Hand-over after the visit to the vacuum-equipment builder

They join ISO-K pipework in cleanrooms and want a double claw clamp: several go round each joint and pull the two flanges together. They would take 50,000 a year.

**It must fit**
- Flanges to ISO 1609, sizes ISO-K160, 200 and 250, with outside diameters of 180, 240 and 290 mm. Rims are 12 mm thick. The groove in each back is 2 mm deep and runs from 2.5 to 7.5 mm inside the rim.
- A centering ring with a 3.9 mm metal web and a 5.3 mm O-ring. The flanges must close onto the web.
- The fitters' spanner: 17 mm across flats, 150 mm long. The other hand holds the joint, so nothing else may need holding.

**It must do**
- Open to 33 mm between the jaws, to pass over both rims with a fresh ring.
- Pull 1.5 kN per clamp, with four on the 160 and six on the larger sizes. The joint runs from 1e-8 mbar to 1.5 bar absolute.
- Survive a heavy hand, 100 N at the spanner's end, with no more than 0.1 mm of lasting jaw spread.
- Stay within 25 mm outside the rim and 90 mm along the pipe, because neighbouring lines run close.
- Weigh no more than 130 g. Fitters carry them by the bag.

**Surroundings**
Clean room air outside the seal, with bakes to 150 °C. No rust and no flaking surfaces. It is wiped with isopropanol, and must come apart without special tools for ultrasonic washing.

**Money and maker**
Works cost should be 6 euros or less, complete. Our maker is a stainless fittings works with two machinists and no heat-treatment furnace.

The designer's answer:

**What the joint asks of one clamp**

- Two groove floors lie 2 × (12 − 2) + 3.9 = 23.9 mm apart when the flanges meet the web. That is the working span.
- With a fresh O-ring the rims measure 2 × 12 + 5.3 = 29.3 mm over their backs, so 33 mm of opening leaves room for the hand.
- The heavy hand gives 100 N × 0.15 m = 15 N m. On an M10 thread with a nut factor of 0.2, that is 15 / (0.2 × 0.010) = 7.5 kN, five times the sealing load. This load sizes the clamp.
- The grooves lie inside the rim and the screw must lie outside it, so the pull is always off-centre. Bending is the main problem.

**Decisions**

1. **Two hooked jaws, not a C-frame with a pressing screw.** A screw end in the 5 mm groove can be at most 5 mm round: 7,500 N / 19.6 mm² = 380 MPa, and it turns against the flange. A fixed lip can be wide. The hook's lip has a land of about 2.8 × 13.2 = 37 mm², which gives 203 MPa.

2. **One jaw slides inside the other.** The lips press about 12.7 mm from the screw's axis, so 7.5 kN makes 95 N m. If two loose claws were joined only by a bolt, the bolt would carry that moment. Even in the jaws' aged metal, which yields at about 750 MPa, it needs a core of 10.9 mm for the bending alone, so at least an M14 with 21 mm flats, which the spanner doesn't fit. Instead, the hook and its screw are one piece, the hook bolt, whose shank lies in a long channel on the counter claw. The shank's heel presses on the channel's floor and the stem presses in the bore, about 32 mm apart. The props carry 95 / 0.032 = 3 kN each.

3. **The channel also replaces a hand on the bolt while the nut is tightened.** The shank is 14 mm wide with flat sides, in a 14.5 mm channel. The bolt can't turn with the nut, and the lips stay in line. With 0.25 mm a side, the fit can stay as cast.

4. **Axis 7.5 mm outside the rim.** A pad on the hook and a step on the counter claw rest on the rims at this height, which sets both lips over their grooves. A 1.5 mm ramp lifts the step onto its rim before the lip reaches the flange.

5. **Lips that fit three flange sizes.** Each lip is 3.6 mm thick in the 5 mm groove, with 0.5 mm to the inner wall at its middle. The wider counter claw has its tip hollowed to the smallest flange's curve. The hook's lip is 3.8 mm long and the counter claw's 2.5 mm, so both reach the 2 mm floor before the jaw touches the flange's back.

6. **A rib in the hook's throat.** The hook is 7 mm thick. The load acts 4.4 mm beyond the root's radius: 7,500 × 4.4 = 33,000 N mm. A plain 14 × 7 section has a modulus of 114 mm³ and would see 290 MPa. A 1.3 mm rib behind the lip raises the modulus to 149 mm³ and lowers the stress to 222 MPa. It still clears the flange's back by 0.5 mm.

7. **A plain neck at the stem's root.** The side force in the bore bends the root by 2.95 kN × 8.4 mm = 25 N m. On an M10 thread core (53 mm³) that is 470 MPa before the pull is added. A 10.8 mm neck has 124 mm³: 200 MPa of bending plus 82 MPa of pull is 282 MPa. It runs in an 11 mm bore and keeps the thread off the wall. It is 10.2 mm long in a 10.5 mm block, because it is thicker than the washer's 10.5 mm bore and must not reach the washer when the clamp is shut.

8. **Metal where the channel bends.** The heel's push is felt most beside the block. The walls are tallest there and fall toward the tail, which is cut on a slant to save mass. With a 5.25 mm floor and a solid shank the set would weigh 145 g, 15 g too much. So the floor is 3.75 mm thick, the walls are 2.1 mm at their thinnest, and a hollow in each side of the shank leaves a 4 mm web. At the 10 kN of a greased nut the props carry 3.93 kN. Beside the block that bends the channel by 3.93 kN × 30.8 mm = 121 N m, which is 395 MPa on 306 mm³. At its ramp the shank takes 3.93 kN × 23.4 mm = 92 N m on 266 mm³, or 346 MPa, plus 119 MPa of pull: 465 MPa.

9. **Age-hardened stainless for both jaws, 304 for the nut and washer.** Plated steel would be stronger for the money, but its coating can flake where the shank slides and the spanner grips. Cast 304 needs no ageing, but it yields at 205 MPa, and the stem's root sees 282 MPa, or 376 MPa at the 10 kN of a greased nut (282 × 10 / 7.5). One heavy tightening could leave 304 jaws spread by 0.11 mm, where 0.1 mm is allowed. So both jaws are cast in 17-4PH and aged to condition H1100, in which it yields at about 750 MPa. The foundry does the ageing, at extra cost. The castings are polished and passivated, with nothing on them to flake.

10. **M10 × 1.5 with a 44 mm stem.** With the whole nut on the thread the jaws open to 38 mm. Each turn moves them 1.5 mm. The thread's lead angle is 3 degrees, half the friction angle of about 6 degrees with anti-seize, so the nut stays set.

**Making 50,000 pairs with two machinists**

Two people at about 1,700 hours a year have some two minutes for each of 100,000 pieces. The counter claw is about 6.4 cm³ of metal in a 24 cm³ block, so milling it from bar would turn most of the bar into chips. Both jaws are investment cast, and cutting is limited to the seat, the bore, the stem with its shoulder, and the gates.

- **Counter claw:** the channel keeps one section, so a slide in the wax die can draw out of it. A second slide forms the hollow tip. The seat is milled and the cored bore drilled in one set-up, which keeps them square.
- **Hook bolt:** the die parts on the plane of symmetry, so the shank's hollows draw straight out. The gate sits on the hook's back and is ground off. The stem is turned and threaded, with a centre hole to support its end.
- **Both:** cast edges are rounded to 0.8 mm and the lands' edges to 0.4 mm, which keeps bearing area; the hollows' rims are only broken by tumbling. The foundry order includes the solution anneal and the ageing. Carbide tools cut the aged metal, though more slowly than 304. Tumbling, polishing and passivating follow.
- **Bought:** a high hexagon nut, 17 mm across flats and 10 mm high, spreads the load over more than six threads. A 10.5 × 21 × 1.25 mm washer keeps the turning nut off the casting. Both are A2 stainless.

**Putting it together**

1. Wash and dry the pieces, and inspect the claws' roots for cracks.
2. With the lips facing, push the stem along the channel and through the bore until the shank lies in the channel.
3. Slip on the washer.
4. Put a dab of cleanroom anti-seize on the thread only, and run the nut down by hand. Its face stays dry.
5. Check the travel, try samples on a flange pair, and bag.

**Check against the brief**

| Target | Verdict |
|---|---|
| Fits ISO-K160, 200, 250 | Met: lips seat 2 mm deep, at least 0.3 mm from the groove's walls |
| Closes onto the web | Met: the span goes down to 16.7 mm, and 23.9 is needed |
| One 17 mm spanner, one hand | Met for tightening, once the lips are in their grooves; missed before that, as the clamp must be held on while the nut is run up; a light spring must grip the shank in the channel, so that the jaws stay where they are pushed |
| Opens to 33 mm | Met: 38 mm |
| 1.5 kN a clamp | Met: about 3 N m on the nut; the shank's ramp, the most stressed place, sees 70 MPa |
| 1e-8 mbar to 1.5 bar absolute | Met for strength: 0.5 bar above the room, even over the 250's full 290 mm, adds 3.3 / 6 = 0.55 kN a clamp, and the 2.05 kN in all is far below 7.5 kN; tightness needs a leak test |
| 0.1 mm lasting spread at 15 N m | To be tested: none expected, as the highest stress worked out is 349 MPa (465 × 7.5 / 10) and the jaws yield at about 750 MPa |
| 25 mm outside the rim | Met: 18.5 mm |
| 90 mm along the pipe | Met: 80 mm at most, fully shut |
| 130 g | Met as drawn: 128 g, which leaves 2 g for the spring and any extra thickness in the castings; to be weighed |
| 150 °C bake | To be tested: the aged metal, too, yields earlier when hot |
| No rust or flaking | To be tested on the aged castings; met by the bare 304 nut and washer in room air; isopropanol attacks none of these steels |
| Comes apart for washing | Met: the nut runs off; the spring, once added, must come out by hand too |
| 6 euros | Not costed; served by near-net castings, an as-cast guide and bought fasteners, but the aged jaws and the spring add to it |
| 50,000 a year | Not shown: the cutting times in aged metal must be worked out against the two minutes a piece |

**Weak spots**

- The sums don't cover the channel's floor where the shank's heel presses on it. At 3.75 mm it is thin, and only the tightening test will show whether it holds.
- Grease under the nut could raise the pull to 10 kN. The hook's lip would then press on the flange's groove with 10,000 / 37 = 270 MPa, which can mark it. The lip needs a larger land before release, unless the buyer, who is still to be asked, allows such marks.
- Beyond a span of 26.4 mm the neck leaves the bore and the thread would bear. These flanges don't load the clamp there: with a fresh ring the lips reach the groove floors at 29.3 − 4 = 25.3 mm.
- A spring heavier than 2 g would take the set past its mass target.
- With no opening stop, a careless fitter can drop the nut. This stays open: the stem needs a stop that comes off by hand, or the buyer's word that a loose nut is allowed.

**Next**

The model that follows still lacks the spring and its pocket. They hold up its release, as the wax dies depend on them.

1. Work out a spring that holds up the hook bolt and nut (75 g, so 0.74 N) yet gives way to a push. Redraw the jaws with a pocket for the spring, price them as aged castings and weigh a set, spring included.
2. Tighten samples of these to 15 N m, some with greased nuts, and gauge them with the nut slack, then bake them tight at 150 °C, gauge them again, and look for rust after a day of wetting and drying.
3. Fit a clamp one-handed, on upright and level pipes.

design.py (build123d, millimetres) builds the pieces and their assembly, and ends with product, the parts list, where each made piece names the folder of its shop programs. Its other words: bodies: what moves as one, the first standing still; joints: a tree, each at 0 in the pose drawn; stops: copies that meet at the end of a range; followers: pushed along until they touch; order: each copy with the way it comes from, and how far; show: about six seconds of the product at work; stands: false if it is held, hung or bolted down; comes_out: pulls right out; pushed: stays until it is moved on; part_of: the larger machine; yearly: how many are made in a year; spec: the ratings, loads, sizes and flows of such a product.

FILE: design.py
"""ISO-K double claw clamp, M10, for flanges ISO-K160 to 250."""
from math import radians, tan

from build123d import *


# In each piece the bolt's axis is X, the nut lies toward +X and the claws point to +Y.
THREAD_D, PITCH = 10, 1.5  # ISO 261 M10
EDGE_R, LIP_R = 0.8, 0.4  # cast and polished edges; tighter round the lips' lands

# Mate: two ISO 1609 (ISO-K) flanges on a centering ring
FLANGE_D, FLANGE_T, RING_WEB = 180, 12, 3.9
GROOVE_DEPTH, GROOVE_REACH = 2, 7.5  # claw groove, 5 wide; its inner wall from the rim
CLAMPED_SPAN = 2 * (FLANGE_T - GROOVE_DEPTH) + RING_WEB
RIM_Y = 7.5  # the hook's pad and the counter claw's step rest on the rims
GROOVE_PLAY, LIP_T, LIP_L = 0.5, 3.6, 2.5
TIP_Y = RIM_Y + GROOVE_REACH - GROOVE_PLAY  # both lips drop into the ISO-K grooves
LIP_Y = TIP_Y - LIP_T

# Counter claw: origin in the washer seat
CLAW_L, CLAW_W, BLOCK_L = 46.5, 20.5, 10.5
BEVEL_Y, BACK_BEVEL, SIDE_BEVEL = 10, 4, 1.5
LEAD_L, LEAD_H = 1.2, 0.7  # steers the lip off the groove's inner edge
WALL_Y, TAIL_Y, TAIL_ANGLE, TAIL_R = 6.2, -0.5, 25, 1.2
STEP_RAMP_L = 1.5  # lifts the step onto the rim before the lip reaches the flange
FLANK_Y, BACK_Y = 5, -11  # oval back, which thickens the channel's floor
CHANNEL_W = 14.5
BORE_D, BORE_MOUTH = 11, 12  # ISO 273 medium clearance, countersunk for the stem's root

# Hook bolt: origin in the shoulder
SHANK_W = CHANNEL_W - 0.5  # slides as cast; its flat sides keep the bolt from turning
SHANK_L, SHANK_Y = 27.5, 6
HOOK_T, HOOK_LIP, HOOK_R = 7, 3.8, 5
RIB_ANGLE = 35  # flanks of the rib that thickens the hook's throat
HOLLOW_L, HOLLOW_H, HOLLOW_R, WEB_T = 16, 8, 2, 4  # hollows that lighten the shank, and the web between them
PAD_L, RAMP_L = 3.5, 2
STEM_L, TIP_CHAMFER = 44, 1
NECK_D, NECK_L, NECK_TAPER = BORE_D - 0.2, 10.2, 0.7  # bears in the bore and keeps the thread off it
THREAD_L, ROOT_R = 33, 0.5
CENTRE_D, CENTRE_MOUTH, CENTRE_DEPTH, CENTRE_ANGLE = 2, 4.25, 4, 60  # DIN 332 A centre hole

# Bought: UNI 5587 high nut, BS 4320 form B washer
NUT_AF, NUT_H, NUT_FACE_D, NUT_CORNER_R = 17, 10, 16.8, 1
WASHER_BORE, WASHER_D, WASHER_T = 10.5, 21, 1.25

# Setting and travel
SHOULDER_GAP, NUT_TURN = 0.6, -47
SHOULDER_X = -BLOCK_L - SHOULDER_GAP
SPAN = SHANK_L - SHOULDER_X - HOOK_T - HOOK_LIP - BLOCK_L  # from lip to lip
RUN_OFF = SHOULDER_X + STEM_L - WASHER_T  # until the nut leaves the stem
SLIDE_OFF = STEM_L - SHOULDER_GAP  # until the counter claw leaves it
OPENING = RUN_OFF - NUT_H - TIP_CHAMFER  # with the whole nut on the thread
AXIS_Z = WASHER_D / 2
DEG_PER_MM = 360 / PITCH
CLAW_LIP_AT = [-BLOCK_L, LIP_T / 2 - TIP_Y, AXIS_Z]
HOOK_LIP_AT = [CLAW_LIP_AT[0] - SPAN, *CLAW_LIP_AT[1:]]
# The top torque and its force at a nut factor of 0.2, in N m and N. Sealing takes 1500 N.
# The aged castings should stay elastic, even at the 10000 N of a greased nut; 0.1 of lasting jaw spread is allowed.
TORQUE, CLAMP_FORCE = 15, 7500


def corners(part):
    """The edges at which two faces meet at an angle."""
    faces = part.faces()

    def angle(edge):
        normals = [face.normal_at(edge @ 0.5) for face in faces if edge in face.edges()]
        return normals[0].get_angle(normals[-1])

    return part.edges().filter_by(lambda edge: angle(edge) > 5)


def land(part):
    """The lip's face that bears on the groove's floor."""
    return part.faces().filter_by(Plane.YZ).sort_by(Axis.Y)[-1]


def make_counter_claw():
    half, jaw_x = CLAW_W / 2, LIP_L - BLOCK_L
    heel_x = -CLAW_L + (TAIL_Y - BACK_Y) * tan(radians(TAIL_ANGLE))
    top, pipe_y = TIP_Y + 1, RIM_Y + FLANGE_D / 2
    with BuildPart() as claw:
        # Side: seat, bevelled jaw, lip, rim step and its ramp, falling wall, slanted tail
        with BuildSketch() as side:
            Polygon((0, BACK_Y), (0, BEVEL_Y), (-BACK_BEVEL, top), (-BLOCK_L, top), (-BLOCK_L, LIP_Y),
                    (jaw_x, LIP_Y), (jaw_x, RIM_Y), (-BLOCK_L, RIM_Y), (-BLOCK_L - STEP_RAMP_L, WALL_Y),
                    (-CLAW_L, TAIL_Y), (heel_x, BACK_Y), align=None)
            fillet(side.vertices().sort_by(Axis.X)[0], TAIL_R)
        extrude(amount=CLAW_W, both=True)
        # End: oval back and bevelled cheeks
        with BuildSketch(Plane.YZ):
            with Locations((FLANK_Y, 0)):
                Ellipse(FLANK_Y - BACK_Y, half)
            split(bisect_by=Plane.YZ.offset(FLANK_Y), keep=Keep.BOTTOM)
            Polygon((FLANK_Y, -half), (BEVEL_Y, -half), (top, SIDE_BEVEL - half),
                    (top, half - SIDE_BEVEL), (BEVEL_Y, half), (FLANK_Y, half), align=None)
        extrude(amount=-CLAW_L, mode=Mode.INTERSECT)
        # Tip hollowed to the groove's inner wall, with a lead-in
        with BuildSketch():
            Polygon((0, TIP_Y), (0, pipe_y), (-BLOCK_L, pipe_y), (-BLOCK_L, TIP_Y - LEAD_H),
                    (LEAD_L - BLOCK_L, TIP_Y), align=None)
        revolve(axis=Axis((0, pipe_y, 0), (1, 0, 0)), mode=Mode.SUBTRACT)
        # Channel for the shank
        with BuildSketch(Plane.YZ.offset(-BLOCK_L)):
            Circle(CHANNEL_W / 2)
            Rectangle(RIM_Y, CHANNEL_W, align=(Align.MIN, Align.CENTER))
        extrude(amount=-CLAW_L, mode=Mode.SUBTRACT)
        fillet(corners(claw.part) - land(claw.part).edges(), EDGE_R)
        fillet(land(claw.part).edges(), LIP_R)
        # Bore for the stem
        with Locations(Plane.ZY.offset(BLOCK_L)):
            CounterSinkHole(BORE_D / 2, BORE_MOUTH / 2, counter_sink_angle=90)
    return claw.part


def make_hook_bolt():
    half, jaw_x = SHANK_W / 2, HOOK_T - SHANK_L
    lip_x, pad_x = jaw_x + HOOK_LIP, jaw_x + PAD_L
    with BuildPart() as bolt:
        # Side: shoulder, shank, ramp, rim pad, lip, round-backed hook
        with BuildSketch() as side:
            Polygon((0, -SHANK_W), (0, SHANK_Y), (pad_x + RAMP_L, SHANK_Y), (pad_x, RIM_Y),
                    (jaw_x, RIM_Y), (jaw_x, LIP_Y), (lip_x, LIP_Y), (lip_x, TIP_Y),
                    (-SHANK_L, TIP_Y), (-SHANK_L, -SHANK_W), align=None)
            fillet(side.vertices().group_by(Axis.X)[0].sort_by(Axis.Y)[-1], HOOK_R)
        extrude(amount=SHANK_W, both=True)
        # End: flat sides and a half-round back, whose heel bears on the channel's floor
        with BuildSketch(Plane.YZ):
            Circle(half)
            Rectangle(2 * TIP_Y, SHANK_W, align=(Align.MIN, Align.CENTER))
        extrude(amount=-SHANK_L, mode=Mode.INTERSECT)
        # Rib in the throat, from pad to lip
        with BuildSketch(Plane.ZX.offset(RIM_Y)), Locations((0, jaw_x)):
            Trapezoid(SHANK_W, HOOK_LIP - LIP_L, RIB_ANGLE, align=(Align.CENTER, Align.MIN))
        extrude(amount=LIP_Y - RIM_Y)
        # Cast edges; those of the turned shoulder are only broken by tumbling
        shoulder = bolt.faces().sort_by(Axis.X)[-1]
        fillet(corners(bolt.part) - land(bolt.part).edges() - shoulder.edges(), EDGE_R)
        fillet(land(bolt.part).edges(), LIP_R)
        # Stem: plain neck, taper, thread, centre hole
        with BuildSketch():
            Polygon((0, 0), (STEM_L, 0), (STEM_L, THREAD_D / 2), (NECK_L + NECK_TAPER, THREAD_D / 2),
                    (NECK_L, NECK_D / 2), (0, NECK_D / 2), align=None)
        revolve(axis=Axis.X)
        root, *_, tip = bolt.edges(Select.LAST).filter_by(GeomType.CIRCLE).sort_by(Axis.X)
        fillet(root, ROOT_R)
        chamfer(tip, TIP_CHAMFER)
        with Locations(Plane.YZ.offset(STEM_L)):
            CounterSinkHole(CENTRE_D / 2, CENTRE_MOUTH / 2, CENTRE_DEPTH, CENTRE_ANGLE)
        # A hollow in each side of the shank; tumbling breaks the rims
        for side_z in (1, -1):
            level = side_z * WEB_T / 2
            with BuildSketch(Plane.XY.offset(level)), Locations((jaw_x + HOLLOW_L / 2, 0)):
                RectangleRounded(HOLLOW_L, HOLLOW_H, HOLLOW_R)
            extrude(amount=side_z * SHANK_W, mode=Mode.SUBTRACT)
            floor = min(bolt.faces().filter_by(Plane.XY), key=lambda face: abs(face.center().Z - level))
            fillet(floor.edges(), EDGE_R)
    return bolt.part


def make_washer():
    with BuildPart() as washer:
        with BuildSketch(Plane.YZ):
            Circle(WASHER_D / 2)
            Circle(WASHER_BORE / 2, mode=Mode.SUBTRACT)
        extrude(amount=WASHER_T)
        fillet(washer.edges().filter_by(GeomType.CIRCLE).group_by(SortBy.RADIUS)[-1], WASHER_T / 4)
    return washer.part


def make_nut():
    bore, face = THREAD_D / 2, NUT_FACE_D / 2
    with BuildPart() as nut:
        with BuildSketch(Plane.YZ) as hexagon:
            RegularPolygon(NUT_AF / 2, 6, major_radius=False)
            fillet(hexagon.vertices(), NUT_CORNER_R)
        extrude(amount=NUT_H)
        # Bore, and a chamfer on both faces
        with BuildSketch():
            Polygon((0, bore), (NUT_H, bore), (NUT_H, face), (NUT_H / 2, face + NUT_H / 2), (0, face), align=None)
        revolve(axis=Axis.X, mode=Mode.INTERSECT)
    return nut.part


if __name__ == "__main__":
    assembly = Compound(children=[
        Location((0, 0, AXIS_Z), (180, 0, 0)) * make_counter_claw(),  # Counter claw-1
        Location((SHOULDER_X, 0, AXIS_Z), (180, 0, 0)) * make_hook_bolt(),  # Hook bolt-1
        Location((0, 0, AXIS_Z)) * make_washer(),  # Washer-1
        Location((WASHER_T, 0, AXIS_Z), (NUT_TURN, 0, 0)) * make_nut(),  # Nut-1
    ])

product = {
    "name": "ISO-K double claw clamp M10",
    "yearly": 50000,
    "pieces": {  # both castings are solution annealed, aged to H1100, polished and passivated
        "Counter claw": {"folder": "counter_claw", "material": "stainless steel 17-4PH", "finish": "polished stainless steel"},
        "Hook bolt": {"folder": "hook_bolt", "material": "stainless steel 17-4PH", "finish": "polished stainless steel",
                      "threads": [{"male": True, "d": THREAD_D, "pitch": PITCH,
                                   "from": [STEM_L - THREAD_L, 0, 0], "to": [STEM_L, 0, 0]}]},
        "Washer": {"bought": "plain washer BS 4320 form B M10, 10.5 x 21 x 1.25, A2 stainless",
                   "material": "stainless steel 304", "finish": "stainless steel"},
        "Nut": {"bought": "high hexagon nut UNI 5587 M10, 17 across flats, 10 high, A2 stainless",
                "material": "stainless steel 304", "finish": "stainless steel",
                "threads": [{"male": False, "d": THREAD_D, "pitch": PITCH, "from": [0, 0, 0], "to": [NUT_H, 0, 0]}]},
    },
    "bodies": {"hook": ["Hook bolt-1"], "claw": ["Counter claw-1", "Washer-1"], "nut": ["Nut-1"]},
    "joints": [  # no opening stop: the nut runs off the stem, and the counter claw after it
        {"name": "nut", "type": "screw", "on": "hook", "moves": "nut", "at": [WASHER_T, 0, AXIS_Z], "axis": [1, 0, 0],
         "pitch": PITCH, "range": [-SHOULDER_GAP * DEG_PER_MM, RUN_OFF * DEG_PER_MM], "comes_out": True},
        {"name": "jaw", "type": "slide", "on": "hook", "moves": "claw", "at": [0, 0, AXIS_Z], "axis": [1, 0, 0],
         "range": [-SHOULDER_GAP, SLIDE_OFF], "comes_out": True},
    ],
    # The nut pushes the jaws shut; they are slid open by hand
    "followers": [{"joint": "jaw", "between": ["Washer-1", "Nut-1"], "pushed": True}],
    "stops": [{"joint": "jaw", "at": -SHOULDER_GAP, "between": ["Counter claw-1", "Hook bolt-1"]}],
    "order": [
        {"put": ["Counter claw-1"]},
        {"put": ["Hook bolt-1"], "from": [-1, 0, 0], "travel": CLAW_L + STEM_L},
        {"put": ["Washer-1"], "from": [1, 0, 0], "travel": STEM_L},
        {"put": ["Nut-1"], "from": [1, 0, 0], "travel": STEM_L},  # anti-seize on the thread only, the face dry
    ],
    "show": [
        {"move": {"nut": OPENING * DEG_PER_MM, "jaw": OPENING}, "seconds": 3},
        {"move": {"nut": (CLAMPED_SPAN - SPAN) * DEG_PER_MM}, "seconds": 2},
        {"move": {"nut": 0}, "seconds": 1.5},
    ],
    "stands": False,  # in use it hangs on the flanges
    "part_of": "ISO-K vacuum flange joint",
    "spec": {
        "size": [79, 26, 21], "grams": 128,
        # The joint's ratings, pressures absolute; the clamp itself stays in room air
        "mbar": 1e-8, "bar": 1.5, "bake_c": 150, "vacuum": [], "wetted": [],
        # Each lip sits in the claw groove of an ISO-K160, 200 or 250 flange
        "mates": [["Hook bolt-1", "ISO-K160 claw", HOOK_LIP_AT, [1, 0, 0]],
                  ["Counter claw-1", "ISO-K160 claw", CLAW_LIP_AT, [-1, 0, 0]]],
        # The closing stroke from wide open, with a spanner
        "work": [{"drive": "nut", "by": "hand", "out": "jaw", "travel": OPENING, "newtons": CLAMP_FORCE}],
        # One load: the torque on the nut, and the flanges' answer at the lips
        "loads": [{"joint": "nut", "newton_metres": TORQUE},
                  {"on": "Hook bolt-1", "newtons": CLAMP_FORCE, "way": [-1, 0, 0], "at": HOOK_LIP_AT},
                  {"on": "Counter claw-1", "newtons": CLAMP_FORCE, "way": [1, 0, 0], "at": CLAW_LIP_AT}],
    },
}
